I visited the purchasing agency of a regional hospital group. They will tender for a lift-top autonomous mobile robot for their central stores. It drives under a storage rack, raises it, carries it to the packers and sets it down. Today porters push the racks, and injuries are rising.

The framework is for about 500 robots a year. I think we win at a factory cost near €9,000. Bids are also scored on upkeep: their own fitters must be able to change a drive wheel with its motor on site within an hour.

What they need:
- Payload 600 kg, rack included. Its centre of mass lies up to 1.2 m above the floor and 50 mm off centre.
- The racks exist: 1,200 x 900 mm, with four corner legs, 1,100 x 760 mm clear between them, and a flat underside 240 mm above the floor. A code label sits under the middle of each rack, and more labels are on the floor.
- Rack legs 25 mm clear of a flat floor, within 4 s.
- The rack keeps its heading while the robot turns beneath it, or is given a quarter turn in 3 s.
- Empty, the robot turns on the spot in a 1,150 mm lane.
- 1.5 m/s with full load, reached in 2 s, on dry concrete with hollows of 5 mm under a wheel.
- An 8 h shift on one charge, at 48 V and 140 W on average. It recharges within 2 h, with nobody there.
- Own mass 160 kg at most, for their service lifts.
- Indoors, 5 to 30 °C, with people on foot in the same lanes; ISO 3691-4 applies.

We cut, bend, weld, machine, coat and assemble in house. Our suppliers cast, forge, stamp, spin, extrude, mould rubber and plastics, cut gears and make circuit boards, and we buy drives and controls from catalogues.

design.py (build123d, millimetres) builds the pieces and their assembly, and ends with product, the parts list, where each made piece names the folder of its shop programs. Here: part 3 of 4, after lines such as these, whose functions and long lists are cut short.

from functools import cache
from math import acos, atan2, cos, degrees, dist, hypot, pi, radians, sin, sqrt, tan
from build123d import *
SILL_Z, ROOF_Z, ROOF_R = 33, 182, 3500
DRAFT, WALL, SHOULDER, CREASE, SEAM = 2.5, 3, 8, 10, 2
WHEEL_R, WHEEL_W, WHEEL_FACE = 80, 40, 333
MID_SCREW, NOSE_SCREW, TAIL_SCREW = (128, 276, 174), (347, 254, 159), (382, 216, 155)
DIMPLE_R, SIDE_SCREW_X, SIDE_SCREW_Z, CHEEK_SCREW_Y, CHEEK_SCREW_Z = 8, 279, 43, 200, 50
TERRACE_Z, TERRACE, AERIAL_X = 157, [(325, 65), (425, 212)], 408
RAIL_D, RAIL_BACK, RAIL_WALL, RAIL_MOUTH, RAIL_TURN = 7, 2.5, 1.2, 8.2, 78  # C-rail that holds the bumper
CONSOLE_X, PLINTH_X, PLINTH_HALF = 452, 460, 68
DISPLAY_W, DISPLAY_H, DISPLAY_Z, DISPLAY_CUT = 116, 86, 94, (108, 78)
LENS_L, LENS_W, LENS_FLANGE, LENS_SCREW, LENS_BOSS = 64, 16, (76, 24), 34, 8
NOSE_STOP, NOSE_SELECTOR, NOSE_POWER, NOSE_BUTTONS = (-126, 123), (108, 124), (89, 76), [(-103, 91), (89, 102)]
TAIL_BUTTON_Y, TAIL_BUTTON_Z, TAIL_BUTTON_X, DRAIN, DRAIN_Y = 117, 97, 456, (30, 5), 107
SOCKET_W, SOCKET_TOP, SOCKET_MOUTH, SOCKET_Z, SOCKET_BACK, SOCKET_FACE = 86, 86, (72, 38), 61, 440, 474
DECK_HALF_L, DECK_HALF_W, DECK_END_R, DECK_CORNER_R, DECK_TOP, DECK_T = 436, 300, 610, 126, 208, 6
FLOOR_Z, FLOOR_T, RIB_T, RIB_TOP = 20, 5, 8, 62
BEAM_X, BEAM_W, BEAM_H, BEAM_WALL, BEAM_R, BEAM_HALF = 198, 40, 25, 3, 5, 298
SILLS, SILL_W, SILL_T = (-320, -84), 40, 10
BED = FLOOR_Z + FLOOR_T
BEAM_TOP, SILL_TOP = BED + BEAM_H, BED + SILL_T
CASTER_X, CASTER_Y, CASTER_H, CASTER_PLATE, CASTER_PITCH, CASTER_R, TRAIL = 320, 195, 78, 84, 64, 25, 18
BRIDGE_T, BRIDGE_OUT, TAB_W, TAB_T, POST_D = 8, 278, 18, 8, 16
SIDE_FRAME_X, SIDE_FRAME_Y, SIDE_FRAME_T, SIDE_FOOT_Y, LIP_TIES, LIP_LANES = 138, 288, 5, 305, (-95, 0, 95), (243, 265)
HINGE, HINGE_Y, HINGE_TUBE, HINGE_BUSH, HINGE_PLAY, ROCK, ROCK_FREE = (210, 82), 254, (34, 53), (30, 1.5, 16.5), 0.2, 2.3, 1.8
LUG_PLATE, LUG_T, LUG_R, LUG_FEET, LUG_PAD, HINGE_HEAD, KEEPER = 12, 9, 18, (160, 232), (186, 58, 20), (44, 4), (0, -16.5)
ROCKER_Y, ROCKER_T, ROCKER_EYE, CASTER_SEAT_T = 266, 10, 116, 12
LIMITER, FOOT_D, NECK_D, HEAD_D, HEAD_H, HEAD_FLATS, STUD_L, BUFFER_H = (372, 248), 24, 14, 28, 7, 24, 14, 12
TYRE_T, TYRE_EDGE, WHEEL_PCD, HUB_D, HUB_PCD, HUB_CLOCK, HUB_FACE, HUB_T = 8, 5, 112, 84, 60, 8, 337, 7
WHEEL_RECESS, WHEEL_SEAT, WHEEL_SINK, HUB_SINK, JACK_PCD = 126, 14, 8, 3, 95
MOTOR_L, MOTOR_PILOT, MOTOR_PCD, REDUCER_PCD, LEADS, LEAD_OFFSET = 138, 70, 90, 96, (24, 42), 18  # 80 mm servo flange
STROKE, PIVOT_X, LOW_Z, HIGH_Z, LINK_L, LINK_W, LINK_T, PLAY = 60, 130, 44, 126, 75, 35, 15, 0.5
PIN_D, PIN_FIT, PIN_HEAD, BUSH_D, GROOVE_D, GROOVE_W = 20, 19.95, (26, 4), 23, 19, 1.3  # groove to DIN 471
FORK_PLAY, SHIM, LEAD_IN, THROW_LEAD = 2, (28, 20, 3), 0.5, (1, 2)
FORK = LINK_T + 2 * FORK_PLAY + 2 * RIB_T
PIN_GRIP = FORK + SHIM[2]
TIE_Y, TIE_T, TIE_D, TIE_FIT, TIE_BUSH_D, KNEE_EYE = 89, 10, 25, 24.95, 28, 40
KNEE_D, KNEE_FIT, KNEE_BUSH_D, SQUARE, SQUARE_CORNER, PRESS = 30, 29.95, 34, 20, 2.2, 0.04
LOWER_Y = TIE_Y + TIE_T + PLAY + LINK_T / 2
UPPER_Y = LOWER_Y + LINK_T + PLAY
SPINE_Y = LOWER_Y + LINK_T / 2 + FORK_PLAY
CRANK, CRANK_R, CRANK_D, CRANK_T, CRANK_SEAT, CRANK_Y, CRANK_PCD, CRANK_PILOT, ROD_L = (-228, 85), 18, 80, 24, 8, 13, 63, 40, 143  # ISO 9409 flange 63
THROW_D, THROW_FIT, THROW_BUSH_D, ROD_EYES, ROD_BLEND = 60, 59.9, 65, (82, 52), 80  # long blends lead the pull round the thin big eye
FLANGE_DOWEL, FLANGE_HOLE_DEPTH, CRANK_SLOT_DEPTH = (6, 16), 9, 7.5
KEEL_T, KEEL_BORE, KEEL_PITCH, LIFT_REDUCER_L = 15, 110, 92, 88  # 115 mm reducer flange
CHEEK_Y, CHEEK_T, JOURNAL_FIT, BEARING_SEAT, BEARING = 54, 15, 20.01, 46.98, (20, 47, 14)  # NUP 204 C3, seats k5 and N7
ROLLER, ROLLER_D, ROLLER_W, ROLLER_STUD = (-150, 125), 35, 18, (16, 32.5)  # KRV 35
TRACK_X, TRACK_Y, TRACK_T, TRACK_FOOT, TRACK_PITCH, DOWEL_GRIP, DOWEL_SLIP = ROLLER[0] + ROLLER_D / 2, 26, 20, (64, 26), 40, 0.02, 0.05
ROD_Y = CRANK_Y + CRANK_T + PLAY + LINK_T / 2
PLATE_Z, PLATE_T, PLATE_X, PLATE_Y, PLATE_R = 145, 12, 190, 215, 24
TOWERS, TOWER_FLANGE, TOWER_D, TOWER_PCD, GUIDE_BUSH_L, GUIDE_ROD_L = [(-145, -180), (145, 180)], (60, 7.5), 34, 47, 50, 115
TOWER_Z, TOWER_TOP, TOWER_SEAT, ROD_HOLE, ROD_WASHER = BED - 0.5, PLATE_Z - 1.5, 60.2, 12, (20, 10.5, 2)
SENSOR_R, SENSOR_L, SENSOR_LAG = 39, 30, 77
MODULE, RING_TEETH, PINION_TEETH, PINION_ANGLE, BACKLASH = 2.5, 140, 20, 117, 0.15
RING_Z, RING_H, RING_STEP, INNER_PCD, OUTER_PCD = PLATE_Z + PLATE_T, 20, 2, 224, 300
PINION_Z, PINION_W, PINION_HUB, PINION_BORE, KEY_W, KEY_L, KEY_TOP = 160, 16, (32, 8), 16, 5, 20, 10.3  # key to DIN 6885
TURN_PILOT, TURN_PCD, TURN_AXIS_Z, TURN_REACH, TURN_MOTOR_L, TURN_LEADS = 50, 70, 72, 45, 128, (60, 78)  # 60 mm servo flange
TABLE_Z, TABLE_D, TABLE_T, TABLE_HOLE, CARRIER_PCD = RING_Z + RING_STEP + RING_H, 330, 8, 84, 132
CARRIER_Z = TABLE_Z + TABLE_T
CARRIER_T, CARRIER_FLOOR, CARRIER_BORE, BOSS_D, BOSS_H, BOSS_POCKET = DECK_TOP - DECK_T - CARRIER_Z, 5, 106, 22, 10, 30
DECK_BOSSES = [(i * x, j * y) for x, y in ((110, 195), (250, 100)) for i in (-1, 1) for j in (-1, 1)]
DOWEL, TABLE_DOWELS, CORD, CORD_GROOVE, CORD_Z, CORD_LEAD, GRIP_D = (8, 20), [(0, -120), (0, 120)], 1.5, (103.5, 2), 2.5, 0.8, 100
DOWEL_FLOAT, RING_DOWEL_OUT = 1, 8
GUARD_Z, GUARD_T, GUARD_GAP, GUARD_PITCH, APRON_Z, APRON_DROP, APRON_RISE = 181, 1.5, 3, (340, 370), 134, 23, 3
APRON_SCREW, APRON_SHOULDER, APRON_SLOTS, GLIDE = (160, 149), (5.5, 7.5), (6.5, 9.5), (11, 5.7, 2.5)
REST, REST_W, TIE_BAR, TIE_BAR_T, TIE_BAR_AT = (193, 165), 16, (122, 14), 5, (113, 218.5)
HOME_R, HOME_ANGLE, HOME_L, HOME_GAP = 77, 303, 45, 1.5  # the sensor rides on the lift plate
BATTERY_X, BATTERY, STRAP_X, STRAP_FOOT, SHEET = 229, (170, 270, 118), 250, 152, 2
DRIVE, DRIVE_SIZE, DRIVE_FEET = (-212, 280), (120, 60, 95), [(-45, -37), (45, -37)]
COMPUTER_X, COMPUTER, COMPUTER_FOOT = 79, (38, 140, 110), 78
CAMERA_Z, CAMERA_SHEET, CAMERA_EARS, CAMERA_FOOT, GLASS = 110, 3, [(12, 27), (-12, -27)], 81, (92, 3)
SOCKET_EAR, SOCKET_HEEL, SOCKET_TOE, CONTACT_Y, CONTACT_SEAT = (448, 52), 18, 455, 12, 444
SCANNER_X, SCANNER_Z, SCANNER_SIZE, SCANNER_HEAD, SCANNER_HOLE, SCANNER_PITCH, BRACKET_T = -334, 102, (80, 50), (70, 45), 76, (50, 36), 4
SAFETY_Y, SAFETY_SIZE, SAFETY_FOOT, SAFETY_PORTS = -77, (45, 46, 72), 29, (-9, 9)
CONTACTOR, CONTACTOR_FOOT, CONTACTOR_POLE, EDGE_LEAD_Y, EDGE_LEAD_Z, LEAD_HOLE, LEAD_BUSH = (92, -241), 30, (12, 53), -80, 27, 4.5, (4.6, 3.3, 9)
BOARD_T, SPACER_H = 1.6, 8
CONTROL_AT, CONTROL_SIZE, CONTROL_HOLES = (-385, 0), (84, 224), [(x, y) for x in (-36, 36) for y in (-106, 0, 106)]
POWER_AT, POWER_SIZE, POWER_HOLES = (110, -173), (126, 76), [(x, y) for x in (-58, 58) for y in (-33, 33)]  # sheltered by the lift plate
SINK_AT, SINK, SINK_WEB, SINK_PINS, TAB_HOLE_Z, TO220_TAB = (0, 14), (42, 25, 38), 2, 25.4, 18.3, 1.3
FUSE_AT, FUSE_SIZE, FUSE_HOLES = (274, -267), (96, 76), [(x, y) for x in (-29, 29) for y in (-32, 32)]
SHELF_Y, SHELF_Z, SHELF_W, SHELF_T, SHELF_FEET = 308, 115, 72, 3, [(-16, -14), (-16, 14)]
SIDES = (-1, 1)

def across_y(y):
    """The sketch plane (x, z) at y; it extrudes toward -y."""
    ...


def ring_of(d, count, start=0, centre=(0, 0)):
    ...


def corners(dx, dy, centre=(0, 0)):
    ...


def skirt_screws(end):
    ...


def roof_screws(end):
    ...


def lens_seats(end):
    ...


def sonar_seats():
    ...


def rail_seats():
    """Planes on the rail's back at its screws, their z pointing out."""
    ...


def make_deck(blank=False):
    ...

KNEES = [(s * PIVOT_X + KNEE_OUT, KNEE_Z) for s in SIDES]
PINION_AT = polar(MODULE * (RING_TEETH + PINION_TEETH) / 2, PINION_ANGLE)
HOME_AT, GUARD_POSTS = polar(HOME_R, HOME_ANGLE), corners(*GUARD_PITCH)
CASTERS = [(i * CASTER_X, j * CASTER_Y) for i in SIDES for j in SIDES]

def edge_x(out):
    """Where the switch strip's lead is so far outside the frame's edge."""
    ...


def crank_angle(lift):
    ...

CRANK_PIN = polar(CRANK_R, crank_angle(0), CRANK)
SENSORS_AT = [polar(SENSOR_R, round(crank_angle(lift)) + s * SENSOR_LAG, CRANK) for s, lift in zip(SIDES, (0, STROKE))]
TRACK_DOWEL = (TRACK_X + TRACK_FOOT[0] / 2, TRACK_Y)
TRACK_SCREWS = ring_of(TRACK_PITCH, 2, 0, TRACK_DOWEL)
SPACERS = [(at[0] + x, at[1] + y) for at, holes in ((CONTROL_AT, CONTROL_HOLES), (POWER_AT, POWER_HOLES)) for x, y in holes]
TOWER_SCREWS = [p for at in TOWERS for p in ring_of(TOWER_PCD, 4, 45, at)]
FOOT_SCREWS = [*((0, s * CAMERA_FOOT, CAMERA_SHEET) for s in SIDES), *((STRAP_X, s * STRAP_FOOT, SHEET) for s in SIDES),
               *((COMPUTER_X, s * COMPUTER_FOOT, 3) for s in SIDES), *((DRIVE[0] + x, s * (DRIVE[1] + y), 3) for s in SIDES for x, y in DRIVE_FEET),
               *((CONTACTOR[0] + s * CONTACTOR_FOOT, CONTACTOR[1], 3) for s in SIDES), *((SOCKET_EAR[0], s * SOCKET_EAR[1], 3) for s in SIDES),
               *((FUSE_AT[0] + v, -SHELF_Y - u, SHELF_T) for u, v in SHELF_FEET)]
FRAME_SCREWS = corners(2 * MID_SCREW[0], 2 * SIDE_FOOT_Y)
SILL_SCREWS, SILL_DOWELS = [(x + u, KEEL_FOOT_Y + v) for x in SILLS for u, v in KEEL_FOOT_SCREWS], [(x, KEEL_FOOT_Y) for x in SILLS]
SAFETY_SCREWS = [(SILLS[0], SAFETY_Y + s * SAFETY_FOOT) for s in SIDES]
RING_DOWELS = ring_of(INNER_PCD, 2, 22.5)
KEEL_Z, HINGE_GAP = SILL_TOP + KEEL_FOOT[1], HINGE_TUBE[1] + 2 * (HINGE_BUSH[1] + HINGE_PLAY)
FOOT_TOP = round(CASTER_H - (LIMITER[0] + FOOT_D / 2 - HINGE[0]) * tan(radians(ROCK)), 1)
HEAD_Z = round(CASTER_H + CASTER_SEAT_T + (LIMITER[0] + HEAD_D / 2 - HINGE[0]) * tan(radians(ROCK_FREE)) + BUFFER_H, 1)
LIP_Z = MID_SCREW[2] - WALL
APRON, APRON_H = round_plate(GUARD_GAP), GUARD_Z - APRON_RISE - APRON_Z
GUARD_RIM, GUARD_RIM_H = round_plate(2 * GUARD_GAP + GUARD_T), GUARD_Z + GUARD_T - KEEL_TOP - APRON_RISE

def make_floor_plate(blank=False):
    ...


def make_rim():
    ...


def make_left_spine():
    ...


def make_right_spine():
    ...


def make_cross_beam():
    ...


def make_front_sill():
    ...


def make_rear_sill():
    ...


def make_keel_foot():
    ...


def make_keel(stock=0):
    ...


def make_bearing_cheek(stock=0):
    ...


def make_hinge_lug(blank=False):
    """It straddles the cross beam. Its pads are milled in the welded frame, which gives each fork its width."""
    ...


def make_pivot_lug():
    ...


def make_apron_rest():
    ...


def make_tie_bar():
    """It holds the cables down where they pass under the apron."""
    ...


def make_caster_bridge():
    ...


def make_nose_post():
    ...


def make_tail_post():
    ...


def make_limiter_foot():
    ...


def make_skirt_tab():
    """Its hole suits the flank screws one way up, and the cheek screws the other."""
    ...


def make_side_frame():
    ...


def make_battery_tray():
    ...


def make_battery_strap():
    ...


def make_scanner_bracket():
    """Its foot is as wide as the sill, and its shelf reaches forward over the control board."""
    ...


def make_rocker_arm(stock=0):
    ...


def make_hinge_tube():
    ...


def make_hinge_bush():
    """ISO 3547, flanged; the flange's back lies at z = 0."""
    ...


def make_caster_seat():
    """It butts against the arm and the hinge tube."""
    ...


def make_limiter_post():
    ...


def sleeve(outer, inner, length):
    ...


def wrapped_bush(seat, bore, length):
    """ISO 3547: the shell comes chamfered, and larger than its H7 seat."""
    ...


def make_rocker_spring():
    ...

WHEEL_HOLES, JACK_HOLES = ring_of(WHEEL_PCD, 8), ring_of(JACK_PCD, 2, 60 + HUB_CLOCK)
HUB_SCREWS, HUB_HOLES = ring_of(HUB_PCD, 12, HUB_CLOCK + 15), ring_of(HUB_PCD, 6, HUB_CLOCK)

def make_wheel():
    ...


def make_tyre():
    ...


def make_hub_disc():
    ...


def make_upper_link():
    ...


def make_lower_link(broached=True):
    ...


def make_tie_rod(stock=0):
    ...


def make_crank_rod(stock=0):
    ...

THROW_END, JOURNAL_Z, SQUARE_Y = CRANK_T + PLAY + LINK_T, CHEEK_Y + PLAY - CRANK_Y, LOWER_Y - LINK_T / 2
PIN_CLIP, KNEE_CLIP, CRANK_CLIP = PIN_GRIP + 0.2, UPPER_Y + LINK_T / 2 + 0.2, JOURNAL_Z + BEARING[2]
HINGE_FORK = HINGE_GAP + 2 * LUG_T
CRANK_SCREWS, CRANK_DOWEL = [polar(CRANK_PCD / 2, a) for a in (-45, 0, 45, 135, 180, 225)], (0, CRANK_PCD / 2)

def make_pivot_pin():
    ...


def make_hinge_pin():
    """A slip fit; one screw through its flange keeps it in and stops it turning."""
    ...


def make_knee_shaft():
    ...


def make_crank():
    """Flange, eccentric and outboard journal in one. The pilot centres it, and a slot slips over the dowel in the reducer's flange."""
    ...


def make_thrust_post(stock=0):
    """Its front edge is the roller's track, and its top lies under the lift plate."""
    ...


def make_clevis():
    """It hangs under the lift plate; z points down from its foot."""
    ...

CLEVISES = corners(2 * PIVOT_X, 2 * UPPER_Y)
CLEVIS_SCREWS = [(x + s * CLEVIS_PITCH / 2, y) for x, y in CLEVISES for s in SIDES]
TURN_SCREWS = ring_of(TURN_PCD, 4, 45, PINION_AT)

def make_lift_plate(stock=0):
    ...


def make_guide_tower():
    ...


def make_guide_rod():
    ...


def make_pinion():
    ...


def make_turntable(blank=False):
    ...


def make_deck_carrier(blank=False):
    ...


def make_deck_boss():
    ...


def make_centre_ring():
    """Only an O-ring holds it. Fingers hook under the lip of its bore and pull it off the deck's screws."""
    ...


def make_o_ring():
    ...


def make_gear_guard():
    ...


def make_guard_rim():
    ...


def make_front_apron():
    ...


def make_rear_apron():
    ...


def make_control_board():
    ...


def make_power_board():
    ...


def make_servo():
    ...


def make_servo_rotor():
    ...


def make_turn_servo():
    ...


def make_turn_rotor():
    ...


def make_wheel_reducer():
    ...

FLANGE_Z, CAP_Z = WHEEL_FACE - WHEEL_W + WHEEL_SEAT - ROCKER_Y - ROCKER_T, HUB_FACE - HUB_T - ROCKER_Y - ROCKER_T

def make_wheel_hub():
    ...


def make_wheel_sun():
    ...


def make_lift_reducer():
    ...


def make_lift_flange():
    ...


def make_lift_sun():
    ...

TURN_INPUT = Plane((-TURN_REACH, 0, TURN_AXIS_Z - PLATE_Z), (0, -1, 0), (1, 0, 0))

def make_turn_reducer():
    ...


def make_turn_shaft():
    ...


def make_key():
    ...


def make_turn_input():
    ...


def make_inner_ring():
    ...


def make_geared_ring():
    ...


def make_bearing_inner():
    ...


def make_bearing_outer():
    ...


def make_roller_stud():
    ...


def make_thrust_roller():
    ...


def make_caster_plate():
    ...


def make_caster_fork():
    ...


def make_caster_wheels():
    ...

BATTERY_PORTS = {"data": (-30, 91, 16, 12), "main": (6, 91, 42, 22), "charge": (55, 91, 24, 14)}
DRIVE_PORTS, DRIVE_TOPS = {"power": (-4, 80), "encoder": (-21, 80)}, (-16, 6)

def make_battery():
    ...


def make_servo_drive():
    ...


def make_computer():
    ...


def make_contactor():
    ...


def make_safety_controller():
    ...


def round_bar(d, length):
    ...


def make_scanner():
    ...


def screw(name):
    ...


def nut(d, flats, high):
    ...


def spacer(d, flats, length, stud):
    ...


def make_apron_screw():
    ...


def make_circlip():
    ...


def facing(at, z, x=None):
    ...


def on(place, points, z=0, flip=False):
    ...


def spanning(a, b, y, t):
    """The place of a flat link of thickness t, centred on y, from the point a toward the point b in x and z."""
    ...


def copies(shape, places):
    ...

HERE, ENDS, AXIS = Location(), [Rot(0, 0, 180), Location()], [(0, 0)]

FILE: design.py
UP, DOWN, FORE, AFT, LEFT, RIGHT = (0, 0, 1), (0, 0, -1), (-1, 0, 0), (1, 0, 0), (0, -1, 0), (0, 1, 0)
HINGES = [facing((HINGE[0], s * HINGE_Y, HINGE[1]), (0, s, 0), (-s, 0, 0)) for s in SIDES]
HUBS = [facing((0, s * (ROCKER_Y + ROCKER_T), WHEEL_R), (0, s, 0), (-s, 0, 0)) for s in SIDES]
LIFT_DRIVE = facing((CRANK[0], 0, CRANK[1]), RIGHT, FORE)
CRANK_TURNED = LIFT_DRIVE * Rot(0, 0, 180 - crank_angle(0))
MOTORS = [facing((0, s * ROCKER_Y, WHEEL_R), (0, s, 0), FORE) for s in SIDES] + [LIFT_DRIVE * Pos(0, 0, -LIFT_REDUCER_L)]
TURN_DRIVE = Pos(*PINION_AT, PLATE_Z)
TURN_MOTOR, TURN_OUTPUT = TURN_DRIVE * TURN_INPUT.location, TURN_DRIVE * Rot(0, 0, PINION_ANGLE + 180)
LINKS = [spanning((s * PIVOT_X, z), knee, j * y, LINK_T) for z, y in ((LOW_Z, LOWER_Y), (HIGH_Z, UPPER_Y)) for s, knee in zip(SIDES, KNEES) for j in SIDES]
ROD = spanning(CRANK_PIN, KNEES[0], ROD_Y, LINK_T)
PIVOTS = [(i * PIVOT_X, j * y, z) for z, y in ((LOW_Z, LOWER_Y), (HIGH_Z, UPPER_Y)) for i in SIDES for j in SIDES]
# The pins go in from the middle outward, but for the one beside the bearing cheek
PINS = [facing(at, RIGHT if at[1] > 0 and at != PIVOTS[1] else LEFT) * Pos(0, 0, -(FORK if at[2] == LOW_Z else PIN_GRIP) / 2) for at in PIVOTS]
BUSHES = LINKS[:4] + [link * Pos(x, 0) for link in LINKS[4:] for x in (0, LINK_L)]
TIES = [spanning(*KNEES, s * (TIE_Y + TIE_T / 2), TIE_T) for s in SIDES]
ROLLER_AT = facing((ROLLER[0], KEEL_T, ROLLER[1]), RIGHT)
CLIPS = [*(pin * Pos(0, 0, PIN_CLIP) for pin in PINS), *(facing((x, s * KNEE_CLIP, z), (0, s, 0)) for x, z in KNEES for s in SIDES), CRANK_TURNED * Pos(0, 0, CRANK_Y + CRANK_CLIP)]
DRIVES = [Pos(DRIVE[0], s * DRIVE[1], BED) * end for s, end in zip(SIDES, ENDS)]
BATTERY_AT = Pos(BATTERY_X + BATTERY[0] / 2, 0, BED + SHEET)
CAMERAS = [Pos(0, 0, CAMERA_Z) * Rot(0, 180, 0), Pos(0, 0, CAMERA_Z + CAMERA_SHEET)]
LIFT_SENSORS = [facing((x, CHEEK_Y + 0.2, z), RIGHT) for x, z in SENSORS_AT]
LENSES = [seat.location for end in SIDES for seat in lens_seats(end)]
SKIRT = [seat.location for end in SIDES for seat in skirt_screws(end)]
CONTACTS = [facing((CONTACT_SEAT, s * CONTACT_Y, SOCKET_Z), AFT) for s in SIDES]


def on_nose(y, z, x=CONSOLE_X):
    return facing((-x, y, z), FORE, LEFT)


TAIL_SWITCHES = [facing((TAIL_BUTTON_X, s * TAIL_BUTTON_Y, TAIL_BUTTON_Z), AFT) for s in SIDES]
STOPS, RING_BUTTONS = [on_nose(*NOSE_STOP), TAIL_SWITCHES[1]], [on_nose(*NOSE_POWER), TAIL_SWITCHES[0]]
PUSH_BUTTONS, SELECTOR = [on_nose(*at) for at in NOSE_BUTTONS], on_nose(*NOSE_SELECTOR)
DISPLAY, SCANNER, SAFETY = on_nose(0, DISPLAY_Z, PLINTH_X), Pos(SCANNER_X, 0, SCANNER_Z), Pos(SILLS[0], SAFETY_Y, SILL_TOP + BRACKET_T)
POLES = [(CONTACTOR[0] + s * CONTACTOR_POLE[0], CONTACTOR[1], BED + CONTACTOR_POLE[1]) for s in SIDES]
APRON_SCREWS = [facing((i * PLATE_X, j * APRON_SCREW[0], APRON_SCREW[1]), (i, 0, 0)) for i in SIDES for j in SIDES]
BOARD_POSTS = on(HERE, SPACERS, BED) + on(Pos(*FUSE_AT), FUSE_HOLES, SHELF_Z)
HEAT_SINK = Pos(*POWER_AT, BED + SPACER_H + BOARD_T) * Pos(*SINK_AT)
HOME_SENSOR = Pos(*HOME_AT, TABLE_Z - HOME_GAP - HOME_L)

# All screws that go into metal carry a thread-locking patch
SCREWS = {
    "Caster screw": ("ISO7380 M8x14", [p for at in CASTERS for p in on(Pos(*at), corners(CASTER_PITCH, CASTER_PITCH), CASTER_H - 6, True)]),
    "Reducer screw": ("ISO4762 M6x20", [p for hub in HUBS for p in on(hub, ring_of(REDUCER_PCD, 4), -ROCKER_T, True)]),
    "Motor screw": ("ISO4762 M6x16", [p for motor in MOTORS for p in on(motor, ring_of(MOTOR_PCD, 4, 45), -8, True)]),
    "Wheel screw": ("ISO4762 M5x30", [p for hub in HUBS for p in on(hub, WHEEL_HOLES, FLANGE_Z - WHEEL_SEAT + WHEEL_W - WHEEL_SINK)]),
    "Hub screw": ("ISO4762 M2.5x8", [p for hub in HUBS for p in on(hub, HUB_SCREWS, CAP_Z + HUB_T - HUB_SINK)]),
    "Keel screw": ("ISO4762 M8x20", on(LIFT_DRIVE, corners(KEEL_PITCH, KEEL_PITCH), -12, True)),
    "Crank screw": ("ISO4762 M6x16", on(CRANK_TURNED, CRANK_SCREWS, CRANK_Y + CRANK_SEAT)),
    "Sill screw": ("ISO4762 M8x20", on(HERE, SILL_SCREWS, KEEL_Z)),

    "Keeper screw": ("ISO4762 M5x12", [p for at in HINGES for p in on(at, [KEEPER], HINGE_FORK / 2 + HINGE_HEAD[1])]),
    "Tower screw": ("ISO4762 M5x12", on(HERE, TOWER_SCREWS, TOWER_Z + TOWER_FLANGE[1])),
    "Clevis screw": ("ISO10642 M8x25", on(HERE, CLEVIS_SCREWS, RING_Z - 0.1)),
    "Post screw": ("ISO10642 M8x25", on(HERE, TRACK_SCREWS, RING_Z - 0.1)),
    "Rod screw": ("ISO4762 M10x30", on(HERE, TOWERS, RING_Z + ROD_WASHER[2])),
    "Ring screw": ("ISO4762 M8x20", on(HERE, ring_of(INNER_PCD, 8), RING_Z + 9)),
    "Turn screw": ("ISO10642 M5x20", on(HERE, TURN_SCREWS, RING_Z - 0.1)),
    "Turn motor screw": ("ISO4762 M5x16", on(TURN_MOTOR, ring_of(TURN_PCD, 4, 45), -8, True)),
    "Pinion screw": ("ISO7380 M5x10", on(HERE, [PINION_AT], PINION_Z + PINION_W + 1.5)),
    "Table screw": ("ISO10642 M8x25", on(HERE, ring_of(OUTER_PCD, 8), CARRIER_Z - 0.1)),
    "Carrier screw": ("ISO10642 M5x12", on(HERE, ring_of(CARRIER_PCD, 8, 22.5), CARRIER_Z + CARRIER_FLOOR - 0.1)),
    "Deck screw": ("ISO10642 M5x12", on(HERE, DECK_BOSSES, CARRIER_Z + 0.1, True)),
    "Safety screw": ("ISO4762 M5x16", on(HERE, SAFETY_SCREWS, SILL_TOP + BRACKET_T + 3)),
    "Scanner screw": ("ISO7380 M4x10", on(SCANNER, corners(*SCANNER_PITCH), -BRACKET_T, True)),
    "Guard screw": ("ISO7380 M4x8", on(HERE, GUARD_POSTS, GUARD_Z + GUARD_T)),
    "Rail screw": ("ISO10642 M3x10", [end * seat.offset(RAIL_BACK - 0.1).location for end in ENDS for seat in rail_seats()]),
    "Foot screw": ("ISO7380 M5x8", [Pos(x, y, BED + t) for x, y, t in FOOT_SCREWS]),
    "Frame screw": ("ISO7380 M5x10", on(HERE, FRAME_SCREWS, BED + SIDE_FRAME_T)),
    "Terminal screw": ("ISO7380 M5x8", [Pos(x, y, z + 1) for x, y, z in POLES]),
    "Camera screw": ("ISO7380 M3x6", [p for camera in CAMERAS for p in on(camera, CAMERA_EARS, 3)]),
    "Board screw": ("ISO7380 M3x6", [post * Pos(0, 0, SPACER_H + BOARD_T) for post in BOARD_POSTS]),
    "Sink screw": ("ISO7380 M3x8", [HEAT_SINK * facing((0, -SINK_WEB / 2 - TO220_TAB, TAB_HOLE_Z), LEFT)]),
    "Lamp screw": ("TAPPING 2.2x6.5", [p for lens in LENSES for p in on(lens, [(s * LENS_SCREW, 0) for s in SIDES], -LENS_BOSS - BOARD_T, True)]),
    "Roof screw": ("ISO7380 M5x10", [Pos(*at) for end in SIDES for at in roof_screws(end)]),
    "Skirt screw": ("ISO7380 M3x8", SKIRT),
}


def screws(name):
    return copies(screw(SCREWS[name][0]), SCREWS[name][1])


# ---------------------------------------------------------------- wiring
CAN_BUS, LAMP, FIELDS = ["GND", "CANH", "CANL"], ["PANEL24", "LAMP"], [f"FIELD{k}" for k in range(1, 5)]
SUPPLIES = {"PACK": "red", "AUX": "red", "REGULATED": "red", "+24V": "red", "DRIVE24": "red", "SCAN24": "red", "PANEL24": "red", "+5V": "orange", "GND": "black"}
# What hangs on the panels' plugs, in the order of the pins
BRANCHES = {
    "nose left": {"lamp": LAMP, "sonar": ["+5V", "GND", "PING_L", "ECHO_L"], "stop": ["TEST1", "CHAIN1", "TEST2", "CHAIN2"], "reset": ["TEST1", "RESET_KEY"]},
    "nose right": {"power": ["WAKE", "GND"], "brake": ["BRAKE_KEY", "GND"], "mode": ["TEST2", "MODE_KEY"], "sonar": ["+5V", "GND", "PING_R", "ECHO_R"], "lamp": LAMP},
    "lift sensors": {"down": ["PANEL24", "GND", "LIFT_DOWN"], "up": ["PANEL24", "GND", "LIFT_UP"]},
    "tail": {"stop": ["CHAIN1", "STOP1", "CHAIN2", "STOP2"], "key": ["TAIL_KEY", "GND"], "left": LAMP, "right": LAMP},
}
PLUGS = {
    **{name: sum(branches.values(), []) for name, branches in BRANCHES.items()},
    **{f"{hand} drive": ["DRIVE24", *CAN_BUS, "STO1", "STO2", "RUN", "GND", f"{hand.upper()}_A", f"{hand.upper()}_B"] for hand in ("left", "right")},
    "link": ["+24V", *CAN_BUS, "DRIVE24", "GND", "COIL", "PRECHARGE", "BUS_SENSE", "WAKE", "REAR_EDGE", "GND", "STO1", "MIRROR"],
    "safety": ["+24V", *CAN_BUS, "TEST1", "STOP1", "TEST2", "STOP2", "FRONT_EDGE", "REAR_EDGE", "OSSD1", "OSSD2", "RESET_KEY", "MIRROR", "STO1", "STO2", "RUN", "GND"],
    "motion": [*FIELDS, "LEFT_A", "LEFT_B", "RIGHT_A", "RIGHT_B", "LIFT_DOWN", "LIFT_UP", "MODE_KEY", "GND"],
    "computer": ["AUX", *CAN_BUS], "battery": ["PACK", *CAN_BUS, "WAKE", "GND"], "coil": ["STO1", "COIL", "+24V", "MIRROR"],
    "fuses": ["PACK", "AUX", "REGULATED", "DRIVE24", "REGULATED", "+24V", "CHARGING", "BUS_SENSE"],
    "display": ["+5V", "GND", "LCD_TX", "LCD_RX"], "scanner": ["SCAN24", "GND", "OSSD1", "OSSD2", "SCAN_A", "SCAN_B", "GND", *FIELDS],
    "front edge": ["FRONT_EDGE", "GND"], "rear edge": ["REAR_EDGE", "GND"],
}
PLUGS["supply"] = PLUGS["battery"][1:] + PLUGS["fuses"][1:]
COLOURS = {**SUPPLIES, "CANH": "yellow", "CANL": "green", "LAMP": "violet", "STO1": "blue", "STO2": "brown", "CHAIN1": "grey"}
COAX = {"kind": "coax RG174", "d": 2.8}
# Where the rear cover's leads part from the frame's
TAIL_PAIR, AERIAL_PAIR = (155, LIP_LANES[0], 162), (165, 279, 150)
MOUNTS = []


def socket(copy, by, at, out, row=AFT, place=HERE, **more):
    """A harness end, given in the coordinates of the piece that stands at place."""
    turn = Location((0, 0, 0), place.orientation)
    return {"on": copy, "by": by, "at": (place * Pos(at)).position, "out": (turn * Pos(out)).position, "row": (turn * Pos(row)).position, **more}


def power(ref, **more):
    return {"board": "Power board-1", "ref": ref, **more}


def control(ref, **more):
    return {"board": "Control board-1", "ref": ref, **more}


def fuses(ref, **more):
    return {"board": "Fuse board-1", "ref": ref, **more}


def inline(by, at, out, mates):
    """One half of a plug pair."""
    return {"by": by, "at": at, "out": out, "row": RIGHT, "mates": mates}


def mounted(host, at, along, d, up=UP):
    """A tie round a bundle of diameter d, on a mount that is stuck to host."""
    MOUNTS.append((host, facing(at, up, along)))
    return {"tie": f"Tie mount-{len(MOUNTS)}", "at": Vector(at) + Vector(up) * (5.2 + d / 2), "along": along}


def on_floor(x, y, along, d):
    return mounted("Floor plate-1", (x, y, BED), along, d)


def under_lip(side, lane, d):
    """The ties under a side frame's lip, from the tail forward."""
    rear, middle, front = ({"tie": f"Side frame-{1 + (side > 0)}", "at": (x, side * LIP_LANES[lane], LIP_Z - SIDE_FRAME_T - 0.3 - d / 2), "along": FORE} for x in LIP_TIES[::-1])
    return rear, LIP_TIES[-1], middle, LIP_TIES[-1], front


def on_beam(y):
    return mounted("Cross beam-1", (BEAM_X + 9, y, BEAM_TOP), RIGHT, 10)


def on_rest(side, face, z, d):
    """A tie on the left (-1) or right face of an apron rest."""
    return mounted(f"Apron rest-{1 + (side > 0)}", (REST[0], side * REST[1] + face * RIB_T / 2, z), FORE, d, (0, face, 0))


def on_bar(side, x, d):
    return mounted(f"Tie bar-{1 + (side > 0)}", (x, side * TIE_BAR_AT[1], HINGE[1] + LUG_R + TIE_BAR_T), (0, side, 0), d)


def on_tail_post(side, z, d):
    return {"tie": f"Tail post-{1 + (side > 0)}", "at": (TAIL_SCREW[0], side * (TAIL_SCREW[1] - (POST_D + d) / 2 - 0.2), z), "along": UP}


def loom(name, *way, cover="sleeve", wires=(), cable=None, after="Bumper-2"):
    """A harness with two ends. Between them stand its ties, free lengths and the points that it passes."""
    holds = {f"tie {k}": hold for k, hold in enumerate([w for w in way[1:-1] if isinstance(w, dict)], 1)}
    names = iter(holds)
    via = ["a", *(next(names) if isinstance(w, dict) else w for w in way[1:-1]), "b"]
    return {"name": name, "after": after, "ends": {"a": way[0], "b": way[-1]}, "holds": holds, "runs": [via if cable else {"via": via, "cover": cover}],
            "wires": [[net, f"a.{k}", f"b.{k}", *rest] for k, (net, *rest) in enumerate(wires, 1)], "cables": [{**cable, "from": "a", "to": "b"}] if cable else []}


def signals(nets, size="AWG24", amps=0.2):
    return [(net, f"{size} {COLOURS.get(net, 'white')}", amps if net in SUPPLIES else 0.2) for net in nets]


def cores(kind, d, nets, amps):
    return {"kind": kind, "d": d, "cores": [[net, str(k), str(k), colour.strip(), load] for k, (net, colour, load) in enumerate(signals(nets, "", amps), 1)]}


def feed(net, amps):
    return [("GND", "AWG12 silicone black", amps), (net, "AWG12 silicone red", amps)]


def supply_wires():
    """The pack's auxiliary plus goes to its fuse; all other pins of the pack's and the fuse board's plugs go to the power board."""
    pins = [f"{end}.{k}" for end in ("battery", "fuses") for k in range(2, len(PLUGS[end]) + 1)]
    ends = [("battery.1", "fuses.1"), *((pin, f"board.{k}") for k, pin in enumerate(pins, 1))]
    return [[net, a, b, *rest] for (a, b), (net, *rest) in zip(ends, signals(["PACK", *PLUGS["supply"]], "AWG20", 2.3))]


def branched(name, plug, ends, holds, runs, after, cables=()):
    """A harness from one plug to the units that BRANCHES lists for it."""
    pins = [f"{unit}.{k}" for unit, nets in BRANCHES[name].items() for k in range(1, len(nets) + 1)]
    return {"name": name.capitalize(), "after": after, "ends": {"plug": plug, **ends}, "holds": holds, "runs": [{"via": via, "cover": "sleeve"} for via in runs],
            "wires": [[net, f"plug.{k}", pin, *rest] for k, (pin, (net, *rest)) in enumerate(zip(pins, signals(PLUGS[name])), 1)], "cables": list(cables)}


def motor_leads(name, copy, place, size, stations, offset, drive, end, wire, amps, ways, **more):
    """The power and encoder leads of one motor, to one end of a drive."""
    glands = [socket(copy, "lead", (size / 2 + 6, offset, -z), AFT, RIGHT, place) for z in stations]
    ports = [socket(f"Servo drive-{drive + 1}", by, (DRIVE[0] + end * (DRIVE_SIZE[0] / 2 + 2), SIDES[drive] * (DRIVE[1] + y), BED + z), (end, 0, 0), UP)
             for by, (y, z) in zip(("Mega-Fit 2x3", "Micro-Fit 2x2"), DRIVE_PORTS.values())]
    phases = [(phase, f"{wire} silicone {colour}", amps) for phase, colour in zip("UVW", ("yellow", "green", "blue"))]
    return [loom(f"{name} motor", glands[0], *ways[0], ports[0], wires=[*phases, ("BRAKE+", "AWG16 silicone red", 0.4), ("BRAKE-", "AWG16 silicone black", 0.4)], **more),
            loom(f"{name} encoder", glands[1], *ways[1], ports[1], cable=cores("4x0.14 screened robot cable", 4.4, ["+5V", "GND", "DATA+", "DATA-"], 0.15), **more)]


def servo_leads(name, k, drive, end, *ways):
    return motor_leads(name, f"Servo-{k + 1}", MOTORS[k], 80, LEADS, LEAD_OFFSET, drive, end, "AWG14", 19, ways)


def on_bridge(side, x, d):
    return mounted(f"Caster bridge-{1 + (side > 0)}", (x, side * CASTER_Y, CASTER_H + BRIDGE_T), (0, side, 0), d)


def on_drive(side, d):
    return mounted(f"Servo drive-{1 + (side > 0)}", (-258, side * 259, BED + DRIVE_SIZE[2]), FORE, d)


def drive_top(k, by, y):
    return socket(f"Servo drive-{k + 1}", by, (0, y, DRIVE_SIZE[2] + 2), UP, place=DRIVES[k])


def battery_port(name, by):
    x, z, *_ = BATTERY_PORTS[name]
    return socket("Battery-1", by, (x, -BATTERY[1] / 2 - 2, z), LEFT, place=BATTERY_AT)


def computer_port(by, y, z):
    return socket("Computer-1", by, (COMPUTER_X - COMPUTER[0] / 2, y, z), FORE, RIGHT)


def computer_end(by, side):
    return socket("Computer-1", by, (COMPUTER_X, side * COMPUTER[1] / 2, 60), (0, side, 0))


def switch_back(copy, place):
    return socket(copy, "solder", (0, 0, -25), DOWN, place=place, pitch=3)


def edge_lead(k):
    return socket(f"Edge switch-{k + 1}", "lead", (edge_x(RAIL_BACK - RAIL_D), EDGE_LEAD_Y, EDGE_LEAD_Z), FORE, RIGHT, ENDS[k])


def nose_units(k):
    return {"lamp": {"board": f"Lamp board-{k + 1}", "ref": "J1"}, "sonar": socket(f"Sonar-{k + 1}", "JST PH 4", (0, 0, -12), DOWN, place=sonar_seats()[k].location)}


def safety_port(k, by):
    return socket("Safety controller-1", by, (SAFETY_PORTS[k], 0, SAFETY_SIZE[2] + 2), UP, RIGHT, SAFETY)


def under_roof(x, y, across, d):
    radius = ROOF_R - WALL - 0.03
    out = Vector(x, 0, sqrt(radius ** 2 - x ** 2)) / radius
    return mounted("Rear cover-1", Vector(0, y, ROOF_Z - ROOF_R) + out * radius, RIGHT if across else out.cross(Vector(RIGHT)), d, -out)


def under_terrace(x, y, along, d):
    return mounted("Rear cover-1", (x, y, TERRACE_Z - WALL), along, d, DOWN)


# Rails:   48 V 48 A   the pack's 60 A fuse > contactor > a 30 A fuse for each dual servo drive; a wheel draws 18.4 A at its rating, and up to 55 A for under a second
#          48 V 4 A    the pack's auxiliary output > 4 A fuse > computer, precharge relay and the step-down stage, 2.3 A in all
#          24 V 3 A    step-down stage > 3 A fuse > drive logic and brakes, 1.6 A, on wires for 4.2 A or more
#                      step-down stage > 2 A fuse > control board, safety controller and contactor coil, 1 A in all with what follows, on wires for 2.7 A or more
#                      from there a 0.5 A resettable fuse > scanner, and a 0.2 A one > lamps and sensors
#          5 V 2 A     module on the control board > display, sonars, CAN transceiver, buzzer; 3.3 V for the controller and the scanner's RS-485 transceiver
#          54.6 V 20 A charge contacts > the battery's charge port, which its BMS keeps dead until docked
#          The power button works the pack's own switch, which cuts off both of its outputs.
# Motors:  left drive > left wheel and lift, right drive > right wheel and turntable; each has a motor lead (U, V, W, brake) and an encoder lead
# Stops:   both stop buttons (two channels), both bumper edges and the scanner's OSSD pair > safety controller. It drops RUN at once, and the drives brake
#          with their motors; 1.6 s later it opens both STO lines and the contactor, and the holding brakes close.
#          Buttons and bumpers latch until the reset key is pressed. A scanner stop clears itself 2 s after the field is free, and is reported on CAN.
# Fields:  both wheels' encoder pairs, both lift sensors and the selector > safety controller > two of four FIELD lines, which pick one of six fields:
#          lift down, as wide as the body, so that it passes between a rack's legs, or lift up, as wide as the load; each 0.25, 0.9 or 1.8 m long, for 0.3, 1.0 or 1.68 m/s.
#          Astern, or with the selector at "recover", which mutes the field, the safety controller allows 0.1 m/s; the bumpers' stroke covers that.
# Inputs:  lift sensors, sonars, scan data and keys > control board; cameras, home sensor and aerial > computer
# CAN:     computer, battery, control board, safety controller and both drives; the computer and the control board end it
HARNESSES = [
    {"name": "Battery", "after": "Bumper-2",
     "ends": {"pack": battery_port("main", "SB50"), "in": socket("Contactor-1", "ring M5", POLES[0], (0.6, 0.8, 0), UP), "minus": fuses("J2", by="ring M5", out=(0.8, 0.6, 0))},
     "holds": {"tie": on_rest(-1, -1, 118, 7.2)},
     "runs": [{"via": ["pack", 148, (295, -200, 116), (240, -184, 116), "tie", 140, (140, -186, 98), (108, -204, 82), "in"], "cover": "sleeve"}, ["pack", 95, (338, -212, 128), "minus"]],
     "wires": [["GND", "pack.1", "minus.1", "AWG8 silicone black", 48], ["BAT", "pack.2", "in.1", "AWG8 silicone red", 48]]},
    loom("Bus", socket("Contactor-1", "ring M5", POLES[1], AFT, UP), 125, (140, -243, 84), (195, -246, 124), fuses("J1", by="ring M5", out=FORE), wires=[("BUS", "AWG8 silicone red", 48)]),
    {"name": "Supply", "after": "Bumper-2", "ends": {"battery": battery_port("data", "Micro-Fit 2x3"), "fuses": fuses("J5"), "board": power("J8")},
     "holds": {"fork": {"at": (240, -160, 128), "along": FORE}, "tie": on_rest(-1, 1, 118, 8.4)},
     "runs": [{"via": ["battery", 65, (272, -166, 122), "fork"], "cover": "twisted"},
              {"via": ["fuses", 115, (280, -218, 156), (268, -178, 140), "fork", 51, "tie", 90, (164, -154, 98), "board"], "cover": "sleeve"}], "wires": supply_wires()},
    loom("Contactor coil", socket("Contactor-1", "lead", (CONTACTOR[0] - 16, CONTACTOR[1] + 19, BED + 42), RIGHT), 40, power("J9"), cover="twisted", wires=signals(PLUGS["coil"])),
    loom("Left feed", fuses("J3", keyed="labels; the two outlets are alike"), 130, (160, -274, 146), *under_lip(-1, 1, 10), 140, (-190, -264, 161), drive_top(0, "XT60", DRIVE_TOPS[0]), wires=feed("LEFT", 24)),
    loom("Right feed", fuses("J4"), 95, (172, -258, 132), on_bar(-1, 158, 10), 130, (166, -198, 92), (196, -186, 64), on_beam(-140), 140, on_beam(0), 140, on_beam(140),
         130, (203, 180, 72), (174, 194, 104), on_bar(1, 158, 10), 110, (146, 254, 136), *under_lip(1, 1, 10), 140, (-190, 264, 161), drive_top(1, "XT60", DRIVE_TOPS[0]), wires=feed("RIGHT", 24)),
    loom("Link", power("J5"), 87, (57, -190, 104), on_bar(-1, 60, 7.9), 116, (52, -252, 132), (28, -248, 158), *under_lip(-1, 0, 7.9)[2:], 175, (-190, -246, 142), on_drive(-1, 7.9),
         265, (-298, -225, 131), (-322, -155, 132), (-349, -98, 104), control("J1"), cable=cores("14x0.25 twisted-pair cable", 7.9, PLUGS["link"], 1.6)),
    loom("Tail lead", inline("Micro-Fit 2x5", TAIL_PAIR, FORE, "Tail.plug"), 53, *under_lip(1, 0, 6.8), 175, (-190, 246, 142), on_drive(1, 6.8),
         275, (-298, 225, 131), (-322, 155, 132), (-347, 98, 104), control("J13"), cable=cores("10x0.25 cable", 6.8, PLUGS["tail"], 0.2)),
    loom("Safety", safety_port(0, "Micro-Fit 2x9"), 125, (-338, -66, 138), (-352, -54, 112), control("J11"), wires=signals(PLUGS["safety"], amps=0.4)),
    loom("Motion", safety_port(1, "JST PH 12"), 180, (-322, -78, 146), (-350, -76, 146), (-365, -70, 108), control("J12"), wires=signals(PLUGS["motion"])),
    loom("Scanner", socket("Scanner-1", "lead", (-30, SCANNER_SIZE[0] / 2, 10), RIGHT, place=SCANNER), 89, (-364, 66, 98), control("J10"), cable=cores("12x0.14 twisted-pair cable", 6.2, PLUGS["scanner"], 0.25)),
    *(loom(f"{hand} drive control", drive_top(k, "Micro-Fit 2x5", DRIVE_TOPS[1]), 185, (-232, s * 286, 145), (-280, s * 293, 130), (-298, s * 288, 92),
           mounted(f"Caster bridge-{k + 1}", (-340, s * BRIDGE_OUT, 58), FORE, 5.4, (0, s, 0)), 125, (-378, s * 270, 45), on_floor(-394, s * 200, (0, -s, 0), 5.4),
           130, (-388, s * 145, 45), (-373, s * 112, 68), control(ref),
           cover="twisted", wires=signals(PLUGS[f"{hand.lower()} drive"], amps=0.8)) for k, (hand, s, ref) in enumerate((("Left", -1, "J2"), ("Right", 1, "J3")))),
    *servo_leads("Left wheel", 0, 0, 1, [135], [130]),
    *servo_leads("Right wheel", 1, 1, 1, [125], [118]),
    *servo_leads("Lift", 2, 0, -1, [115, on_bridge(-1, -331, 9), 110], [90, on_bridge(-1, -313, 4.4), 85]),
    # These two lie in a loop that follows the lift's stroke
    *motor_leads("Turn", "Turn servo-1", TURN_MOTOR, 60, TURN_LEADS, 0, 1, -1, "AWG16", 10.5, after="@lift plate", ways=(
        [262, (-212, 104, 78), (-263, 86, 86), (-318, 107, 92), on_bridge(1, -331, 7.8), 110], [212, (-226, 114, 78), (-263, 99, 86), (-303, 113, 90), on_bridge(1, -313, 4.4), 85])),
    loom("Computer", power("J7"), 90, (66, -124, 70), (75, -98, 58), computer_end("Micro-Fit 2x2", -1), cover="twisted", wires=signals(PLUGS["computer"], "AWG22", 0.5)),
    *(loom(f"{name} camera", socket(f"Camera-{k + 1}", "lead", (0, 25, 15), RIGHT, place=CAMERAS[k]), 58, computer_port("USB-C", 56, z), cable={"kind": "USB cable", "d": 3.5, "amps": 0.5})
      for k, (name, z) in enumerate((("Floor", 95), ("Rack", 123)))),
    # This one hangs in a U that follows the lift's stroke
    loom("Home sensor", socket("Home sensor-1", "lead", (0, 0, 0), DOWN, place=HOME_SENSOR), 200, (39, -66, 75), (39, -36, 45), (40, -6, 75), {**computer_port("M8 3", -4, 122), "exit": DOWN},
         cable=cores("3x0.14 robot cable", 3.5, ["+24V", "GND", "HOME"], 0.02), after="@lift plate"),
    loom("Aerial lead", inline("SMA", AERIAL_PAIR, FORE, "Tail.radio"), 25, mounted("Side frame-2", (126, SIDE_FRAME_Y - SIDE_FRAME_T / 2, AERIAL_PAIR[2]), FORE, COAX["d"], LEFT),
         104, (96, 272, 149), (81, 248, 130), on_bar(1, COMPUTER_X, COAX["d"]), 155, (79, 160, 84), (79, 115, 66), computer_end("SMA", 1), cable=COAX),
    {"name": "Charge", "after": "Bumper-2",
     "ends": {"plug": battery_port("charge", "XT60"),
              **{name: socket(f"Contact nut-{k}", "ring M6", (SOCKET_BACK - 5.2, s * CONTACT_Y, SOCKET_Z), DOWN, FORE) for name, k, s in (("minus", 1, -1), ("plus", 2, 1))}},
     "holds": {"tie": on_floor(418, -65, RIGHT, 10)},
     "runs": [{"via": ["plug", 220, (385, -185, 108), (408, -160, 55), (414, -110, 37), "tie"], "cover": "sleeve"}, ["tie", 66, "minus"], ["tie", 95, (424, -15, 31), "plus"]],
     "wires": [["GND", "plug.1", "minus.1", "AWG12 silicone black", 20], ["CHARGE", "plug.2", "plus.1", "AWG12 silicone red", 20]]},
    loom("Front edge", edge_lead(0), 80, (-446, 80, 27.5), (-433, 80, 42), (-425, 80, 58), control("J8", fitted_in_place=True), cable=cores("2x0.14 cable", 2.8, PLUGS["front edge"], 0.01)),
    loom("Rear edge", edge_lead(1), 55, (448, -80, 27.5), on_floor(435, -112, LEFT, 2.8), 160, (424, -160, 36), (392, -200, 52),
         on_tail_post(-1, 95, 2.8), 250, (366, -205, 134), (300, -182, 140), (235, -160, 104), on_rest(-1, 1, 96, 2.8), 70, power("J10", fitted_in_place=True),
         cable=cores("2x0.14 cable", 2.8, PLUGS["rear edge"], 0.01)),
    branched("lift sensors", control("J7"), {name: socket(f"Lift sensor-{k + 1}", "lead", (0, 0, SENSOR_L), UP, place=LIFT_SENSORS[k]) for k, name in enumerate(("down", "up"))},
             {"tie": on_floor(-272, 104, AFT, 4.2)}, [["plug", 145, (-340, 62, 74), (-305, 102, 60), "tie"], ["tie", 80, (-230, 106, 42), "down"], ["tie", 48, "up"]], "Bumper-2"),
    branched("nose left", control("J4"), {**nose_units(0), "stop": switch_back("Stop button-1", STOPS[0]), "reset": switch_back("Push button-1", PUSH_BUTTONS[0])},
             {"fork": {"at": (-392, -105, 118), "along": LEFT}},
             [["plug", 150, (-385, -30, 88), "fork"], *(["fork", length, unit] for unit, length in (("lamp", 145), ("sonar", 85), ("stop", 43), ("reset", 47)))], "Panel nut-1"),
    branched("nose right", control("J5"), {**nose_units(1), "power": switch_back("Ring button-1", RING_BUTTONS[0]), "brake": switch_back("Push button-2", PUSH_BUTTONS[1]),
                                           "mode": switch_back("Selector-1", SELECTOR)}, {"fork": {"at": (-392, 80, 118), "along": RIGHT}},
             [["plug", 150, (-385, 22, 88), "fork"], *(["fork", length, unit] for unit, length in (("lamp", 170), ("sonar", 110), ("mode", 50), ("brake", 41), ("power", 60)))], "Panel nut-1"),
    loom("Display", control("J6"), 160, (-364, 0, 66), (-388, 0, 98), socket("Display-1", "JST XH 4", (0, 15, -22), DOWN, place=DISPLAY), wires=signals(PLUGS["display"], "AWG26", 0.4), after="Panel nut-1"),
    # The loop between the fork and the first tie lets the cover slide 200 mm aft while it is plugged
    branched("tail", inline("Micro-Fit 2x5", TAIL_PAIR, AFT, "Tail lead.a"),
             {"stop": switch_back("Stop button-2", STOPS[1]), "key": switch_back("Ring button-2", RING_BUTTONS[1]), "left": {"board": "Lamp board-3", "ref": "J1"}, "right": {"board": "Lamp board-4", "ref": "J1"},
              "radio": inline("SMA", AERIAL_PAIR, AFT, "Aerial lead.a"), "aerial": socket("Aerial-1", "SMA", (AERIAL_X, 0, TERRACE_Z - 13), DOWN, exit=RIGHT)},
             {"fork": {"at": (225, 265, 150), "along": AFT}, "loop": under_roof(232, 185, True, 6.8), "roof": under_roof(310, 152, False, 6.8), "near": under_terrace(398, 150, AFT, 6.8),
              "middle": under_roof(430, 35, True, 4.4), "far": under_terrace(406, -85, RIGHT, 4.4)},
             [["plug", 70, "fork"], ["radio", 51, "fork"], ["fork", 250, (300, 275, 140), (328, 245, 136), (295, 216, 140), (248, 220, 156), "loop", 105, (250, 152, 160), "roof", 95, "near"],
              ["near", 95, (420, 140, 125), (410, 122, 102), "stop"], ["near", 100, (424, 154, 120), (414, 146, 90), "right"], ["near", 170, (422, 120, 136), (410, 60, 132), "aerial"],
              ["near", 140, (428, 120, 142), "middle", 130, (426, -30, 143), "far"], ["far", 80, "key"], ["far", 120, (412, -138, 110), "left"]],
             "Aerial nut-1", [{**COAX, "from": "radio", "to": "aerial"}]),
]


if __name__ == "__main__":
    assembly = Compound(children=[
        Pos(0, 0, FLOOR_Z) * make_floor_plate(),  # Floor plate-1
        *copies(make_rim(), ENDS),  # Rim
        across_y(-SPINE_Y).location * make_left_spine(),  # Left spine-1
        across_y(SPINE_Y + RIB_T).location * make_right_spine(),  # Right spine-1
        across_y(KEEL_T).location * make_keel(),  # Keel-1
        across_y(CHEEK_Y + CHEEK_T).location * make_bearing_cheek(),  # Bearing cheek-1
        *copies(make_keel_foot(), on(HERE, SILL_DOWELS, SILL_TOP)),  # Keel foot
        *copies(round_bar(10.01, 20), on(HERE, SILL_DOWELS, BED)),  # Sill dowel
        Pos(SILLS[0], 0, BED) * make_front_sill(),  # Front sill-1
        Pos(SILLS[1], 0, BED) * make_rear_sill(),  # Rear sill-1
        facing((BEAM_X, 0, BED + BEAM_H / 2), LEFT) * make_cross_beam(),  # Cross beam-1
        *copies(make_apron_rest(), [facing((REST[0], s * REST[1] + RIB_T / 2, 0), LEFT) for s in SIDES]),  # Apron rest
        *copies(make_hinge_lug(), [across_y(s * (HINGE_Y + k * (HINGE_GAP + LUG_T) / 2) + LUG_PLATE / 2).location for s in SIDES for k in SIDES]),  # Hinge lug
        *copies(make_tie_bar(), [Pos(TIE_BAR_AT[0], s * TIE_BAR_AT[1], HINGE[1] + LUG_R) for s in SIDES]),  # Tie bar
        *copies(make_pivot_lug(), [facing((i * PIVOT_X, j * (LOWER_Y - (FORK - RIB_T) / 2) + RIB_T / 2, LOW_Z), LEFT) for i in SIDES for j in SIDES]),  # Pivot lug
        *copies(make_caster_bridge(), [Pos(-CASTER_X, s * CASTER_Y, BED) * Rot(0, 0, s * 90) for s in SIDES]),  # Caster bridge
        *copies(make_nose_post(), [Pos(x, y, CASTER_H + BRIDGE_T) for x, y, _ in roof_screws(-1)[2:]]),  # Nose post
        *copies(make_tail_post(), [Pos(x, y, BED) for x, y, _ in roof_screws(1)[2:]]),  # Tail post
        *copies(make_limiter_foot(), [Pos(LIMITER[0], s * LIMITER[1], BED) for s in SIDES]),  # Limiter foot
        *copies(make_skirt_tab(), [at * Pos(0, 0, -WALL - TAB_T - 0.1) * Rot(0, 0, 180 * (at.position.Z > SIDE_SCREW_Z + 1)) for at in SKIRT]),  # Skirt tab
        Pos(0, 0, -SHEET) * BATTERY_AT * make_battery_tray(),  # Battery tray-1
        *copies(make_side_frame(), [Pos(0, s * SIDE_FRAME_Y, BED) * Rot(0, 0, s * 90) for s in SIDES]),  # Side frame

        *copies(make_rocker_arm(), [across_y(y).location for y in (-ROCKER_Y, ROCKER_Y + ROCKER_T)]),  # Rocker arm
        *copies(make_hinge_tube(), [at * Pos(0, 0, -HINGE_TUBE[1] / 2) for at in HINGES]),  # Hinge tube
        *copies(make_hinge_bush(), [p for at in HINGES for s in SIDES for p in on(at, AXIS, s * HINGE_TUBE[1] / 2, s < 0)]),  # Hinge bush
        *copies(make_hinge_pin(), [at * Pos(0, 0, HINGE_FORK / 2) for at in HINGES]),  # Hinge pin
        *copies(make_caster_seat(), [Pos(0, 0, CASTER_H + CASTER_SEAT_T) * Rot(180, 0, 0), Pos(0, 0, CASTER_H)]),  # Caster seat
        *copies(make_limiter_post(), [Pos(LIMITER[0], s * LIMITER[1], FOOT_TOP) for s in SIDES]),  # Limiter post
        *copies(sleeve(HEAD_D, NECK_D - 0.5, BUFFER_H), [Pos(LIMITER[0], s * LIMITER[1], HEAD_Z - BUFFER_H) for s in SIDES]),  # Buffer
        *copies(make_rocker_spring(), [Pos(LIMITER[0], s * LIMITER[1], BED) for s in SIDES]),  # Rocker spring
        *copies(make_caster_plate(), on(HERE, CASTERS)),  # Caster plate
        *copies(make_caster_fork(), on(HERE, CASTERS)),  # Caster fork
        *copies(make_caster_wheels(), [facing((x + TRAIL, y, CASTER_R), RIGHT) for x, y in CASTERS]),  # Caster wheels
        *copies(make_servo(), MOTORS),  # Servo
        *copies(make_servo_rotor(), MOTORS),  # Servo rotor
        *copies(make_wheel_reducer(), HUBS),  # Wheel reducer
        *copies(make_wheel_hub(), HUBS),  # Wheel hub
        *copies(make_wheel_sun(), MOTORS[:2]),  # Wheel sun
        *copies(make_wheel(), [hub * Pos(0, 0, FLANGE_Z - WHEEL_SEAT) for hub in HUBS]),  # Wheel
        *copies(make_tyre(), [hub * Pos(0, 0, FLANGE_Z - WHEEL_SEAT) for hub in HUBS]),  # Tyre
        *copies(make_hub_disc(), [hub * Pos(0, 0, CAP_Z) for hub in HUBS]),  # Hub disc

        LIFT_DRIVE * make_lift_reducer(),  # Lift reducer-1
        CRANK_TURNED * make_lift_flange(),  # Lift flange-1
        MOTORS[2] * make_lift_sun(),  # Lift sun-1
        CRANK_TURNED * Pos(0, 0, CRANK_Y) * make_crank(),  # Crank-1

        CRANK_TURNED * Pos(*CRANK_DOWEL, CRANK_Y - FLANGE_HOLE_DEPTH) * round_bar(FLANGE_DOWEL[0] + 0.01, FLANGE_DOWEL[1]),  # Crank dowel-1
        CRANK_TURNED * Pos(0, 0, CRANK_Y + THROW_END) * sleeve(37, 20.1, JOURNAL_Z - THROW_END),  # Crank washer-1
        CRANK_TURNED * Pos(0, 0, CRANK_Y + JOURNAL_Z) * make_bearing_inner(),  # Bearing inner-1
        LIFT_DRIVE * Pos(0, 0, CRANK_Y + JOURNAL_Z) * make_bearing_outer(),  # Bearing outer-1
        ROD * wrapped_bush(THROW_BUSH_D, THROW_D, LINK_T),  # Crank bush-1
        ROD * make_crank_rod(),  # Crank rod-1
        ROD * Pos(ROD_L, 0) * wrapped_bush(KNEE_BUSH_D, KNEE_D, LINK_T),  # Rod bush-1
        *copies(make_lower_link(), LINKS[:4]),  # Lower link
        *copies(make_upper_link(), LINKS[4:]),  # Upper link
        *copies(wrapped_bush(BUSH_D, PIN_D, LINK_T), BUSHES),  # Bush
        *copies(make_knee_shaft(), [facing((x, 0, z), RIGHT, Plane(LINKS[0]).x_dir) for x, z in KNEES]),  # Knee shaft
        *copies(make_tie_rod(), TIES),  # Tie rod
        *copies(wrapped_bush(TIE_BUSH_D, TIE_D, TIE_T), [tie * Pos(x, 0) for tie in TIES for x in (0, 2 * PIVOT_X)]),  # Tie bush
        ROLLER_AT * make_roller_stud(),  # Roller stud-1
        ROLLER_AT * make_thrust_roller(),  # Thrust roller-1
        ROLLER_AT * Pos(0, 0, -KEEL_T - 14.8) * nut(16, 24, 14.8),  # Roller nut-1
        across_y(TRACK_Y + TRACK_T / 2).location * make_thrust_post(),  # Thrust post-1
        Pos(*TRACK_DOWEL, PLATE_Z - 14.2) * round_bar(10.01, 26),  # Post dowel-1
        *copies(make_pivot_pin(), PINS),  # Pivot pin
        *copies(sleeve(*SHIM), [pin * Pos(0, 0, FORK + 0.1) for pin in PINS[:4]]),  # Shim
        *copies(make_circlip(), CLIPS),  # Circlip
        *copies(make_clevis(), [facing((x, y, PLATE_Z), DOWN, AFT if y > 0 else FORE) for x, y in CLEVISES]),  # Clevis
        *copies(make_guide_tower(), on(HERE, TOWERS, TOWER_Z)),  # Guide tower
        *copies(wrapped_bush(BUSH_D, PIN_D, GUIDE_BUSH_L), on(HERE, TOWERS, TOWER_TOP - GUIDE_BUSH_L - 0.5)),  # Guide bush
        *copies(make_guide_rod(), on(HERE, TOWERS, PLATE_Z - GUIDE_ROD_L)),  # Guide rod
        *copies(sleeve(*ROD_WASHER), on(HERE, TOWERS, RING_Z)),  # Rod washer
        Pos(0, 0, PLATE_Z) * make_lift_plate(),  # Lift plate-1

        Pos(0, 0, RING_Z) * make_inner_ring(),  # Inner ring-1
        Pos(0, 0, RING_Z) * make_geared_ring(),  # Geared ring-1
        *copies(round_bar(DOWEL[0] + 0.01, DOWEL[1]), on(HERE, RING_DOWELS, RING_Z - RING_DOWEL_OUT) + on(HERE, TABLE_DOWELS, TABLE_Z)),  # Dowel
        TURN_DRIVE * make_turn_reducer(),  # Turn reducer-1
        TURN_OUTPUT * make_turn_shaft(),  # Turn shaft-1
        TURN_MOTOR * make_turn_input(),  # Turn input-1
        TURN_MOTOR * make_turn_servo(),  # Turn servo-1
        TURN_MOTOR * make_turn_rotor(),  # Turn rotor-1
        TURN_OUTPUT * make_key(),  # Key-1
        TURN_OUTPUT * Pos(0, 0, PINION_Z - PLATE_Z) * make_pinion(),  # Pinion-1
        Pos(*PINION_AT, PINION_Z + PINION_W) * sleeve(25, 5.3, 1.5),  # Pinion washer-1
        *copies(make_apron_screw(), APRON_SCREWS),  # Apron screw
        *copies(sleeve(*GLIDE), [at * Pos(0, 0, z) for z in (0, APRON_SHOULDER[1] - GLIDE[2]) for at in APRON_SCREWS[2:]]),  # Glide washer
        *copies(spacer(4, 7, GUARD_Z - RING_Z, 8), on(HERE, GUARD_POSTS, RING_Z)),  # Guard spacer
        Pos(0, 0, GUARD_Z) * make_gear_guard(),  # Gear guard-1
        *copies(make_guard_rim(), [end * facing((0, 0, GUARD_Z + GUARD_T - GUARD_RIM_H / 2), AFT) for end in ENDS]),  # Guard rim
        facing((0, 0, APRON_Z + APRON_H / 2), AFT) * make_front_apron(),  # Front apron-1
        facing((0, 0, APRON_Z + APRON_H / 2), FORE, LEFT) * make_rear_apron(),  # Rear apron-1
        Pos(0, 0, TABLE_Z) * make_turntable(),  # Turntable-1
        Pos(0, 0, CARRIER_Z) * make_deck_carrier(),  # Deck carrier-1
        Pos(0, 0, DECK_TOP - DECK_T) * make_deck(),  # Deck-1
        *copies(make_deck_boss(), on(HERE, DECK_BOSSES, DECK_TOP - DECK_T, True)),  # Deck boss
        Pos(0, 0, CARRIER_Z) * make_centre_ring(),  # Centre ring-1
        Pos(0, 0, CARRIER_Z + CORD_Z) * make_o_ring(),  # O-ring-1

        BATTERY_AT * make_battery(),  # Battery-1
        Pos(STRAP_X, 0, BED) * Rot(0, 0, 90) * make_battery_strap(),  # Battery strap-1
        *copies(make_servo_drive(), DRIVES),  # Servo drive
        Pos(COMPUTER_X, 0, BED) * make_computer(),  # Computer-1
        Pos(*CONTACTOR, BED) * make_contactor(),  # Contactor-1
        Pos(SILLS[0], 0, SILL_TOP) * Rot(0, 0, 90) * make_scanner_bracket(),  # Scanner bracket-1
        SCANNER * make_scanner(),  # Scanner-1
        SAFETY * make_safety_controller(),  # Safety controller-1
        *copies(spacer(3, 5.5, SPACER_H, 5), BOARD_POSTS),  # Board spacer
        Pos(*CONTROL_AT, BED + SPACER_H) * make_control_board(),  # Control board-1
        Pos(*POWER_AT, BED + SPACER_H) * make_power_board(),  # Power board-1
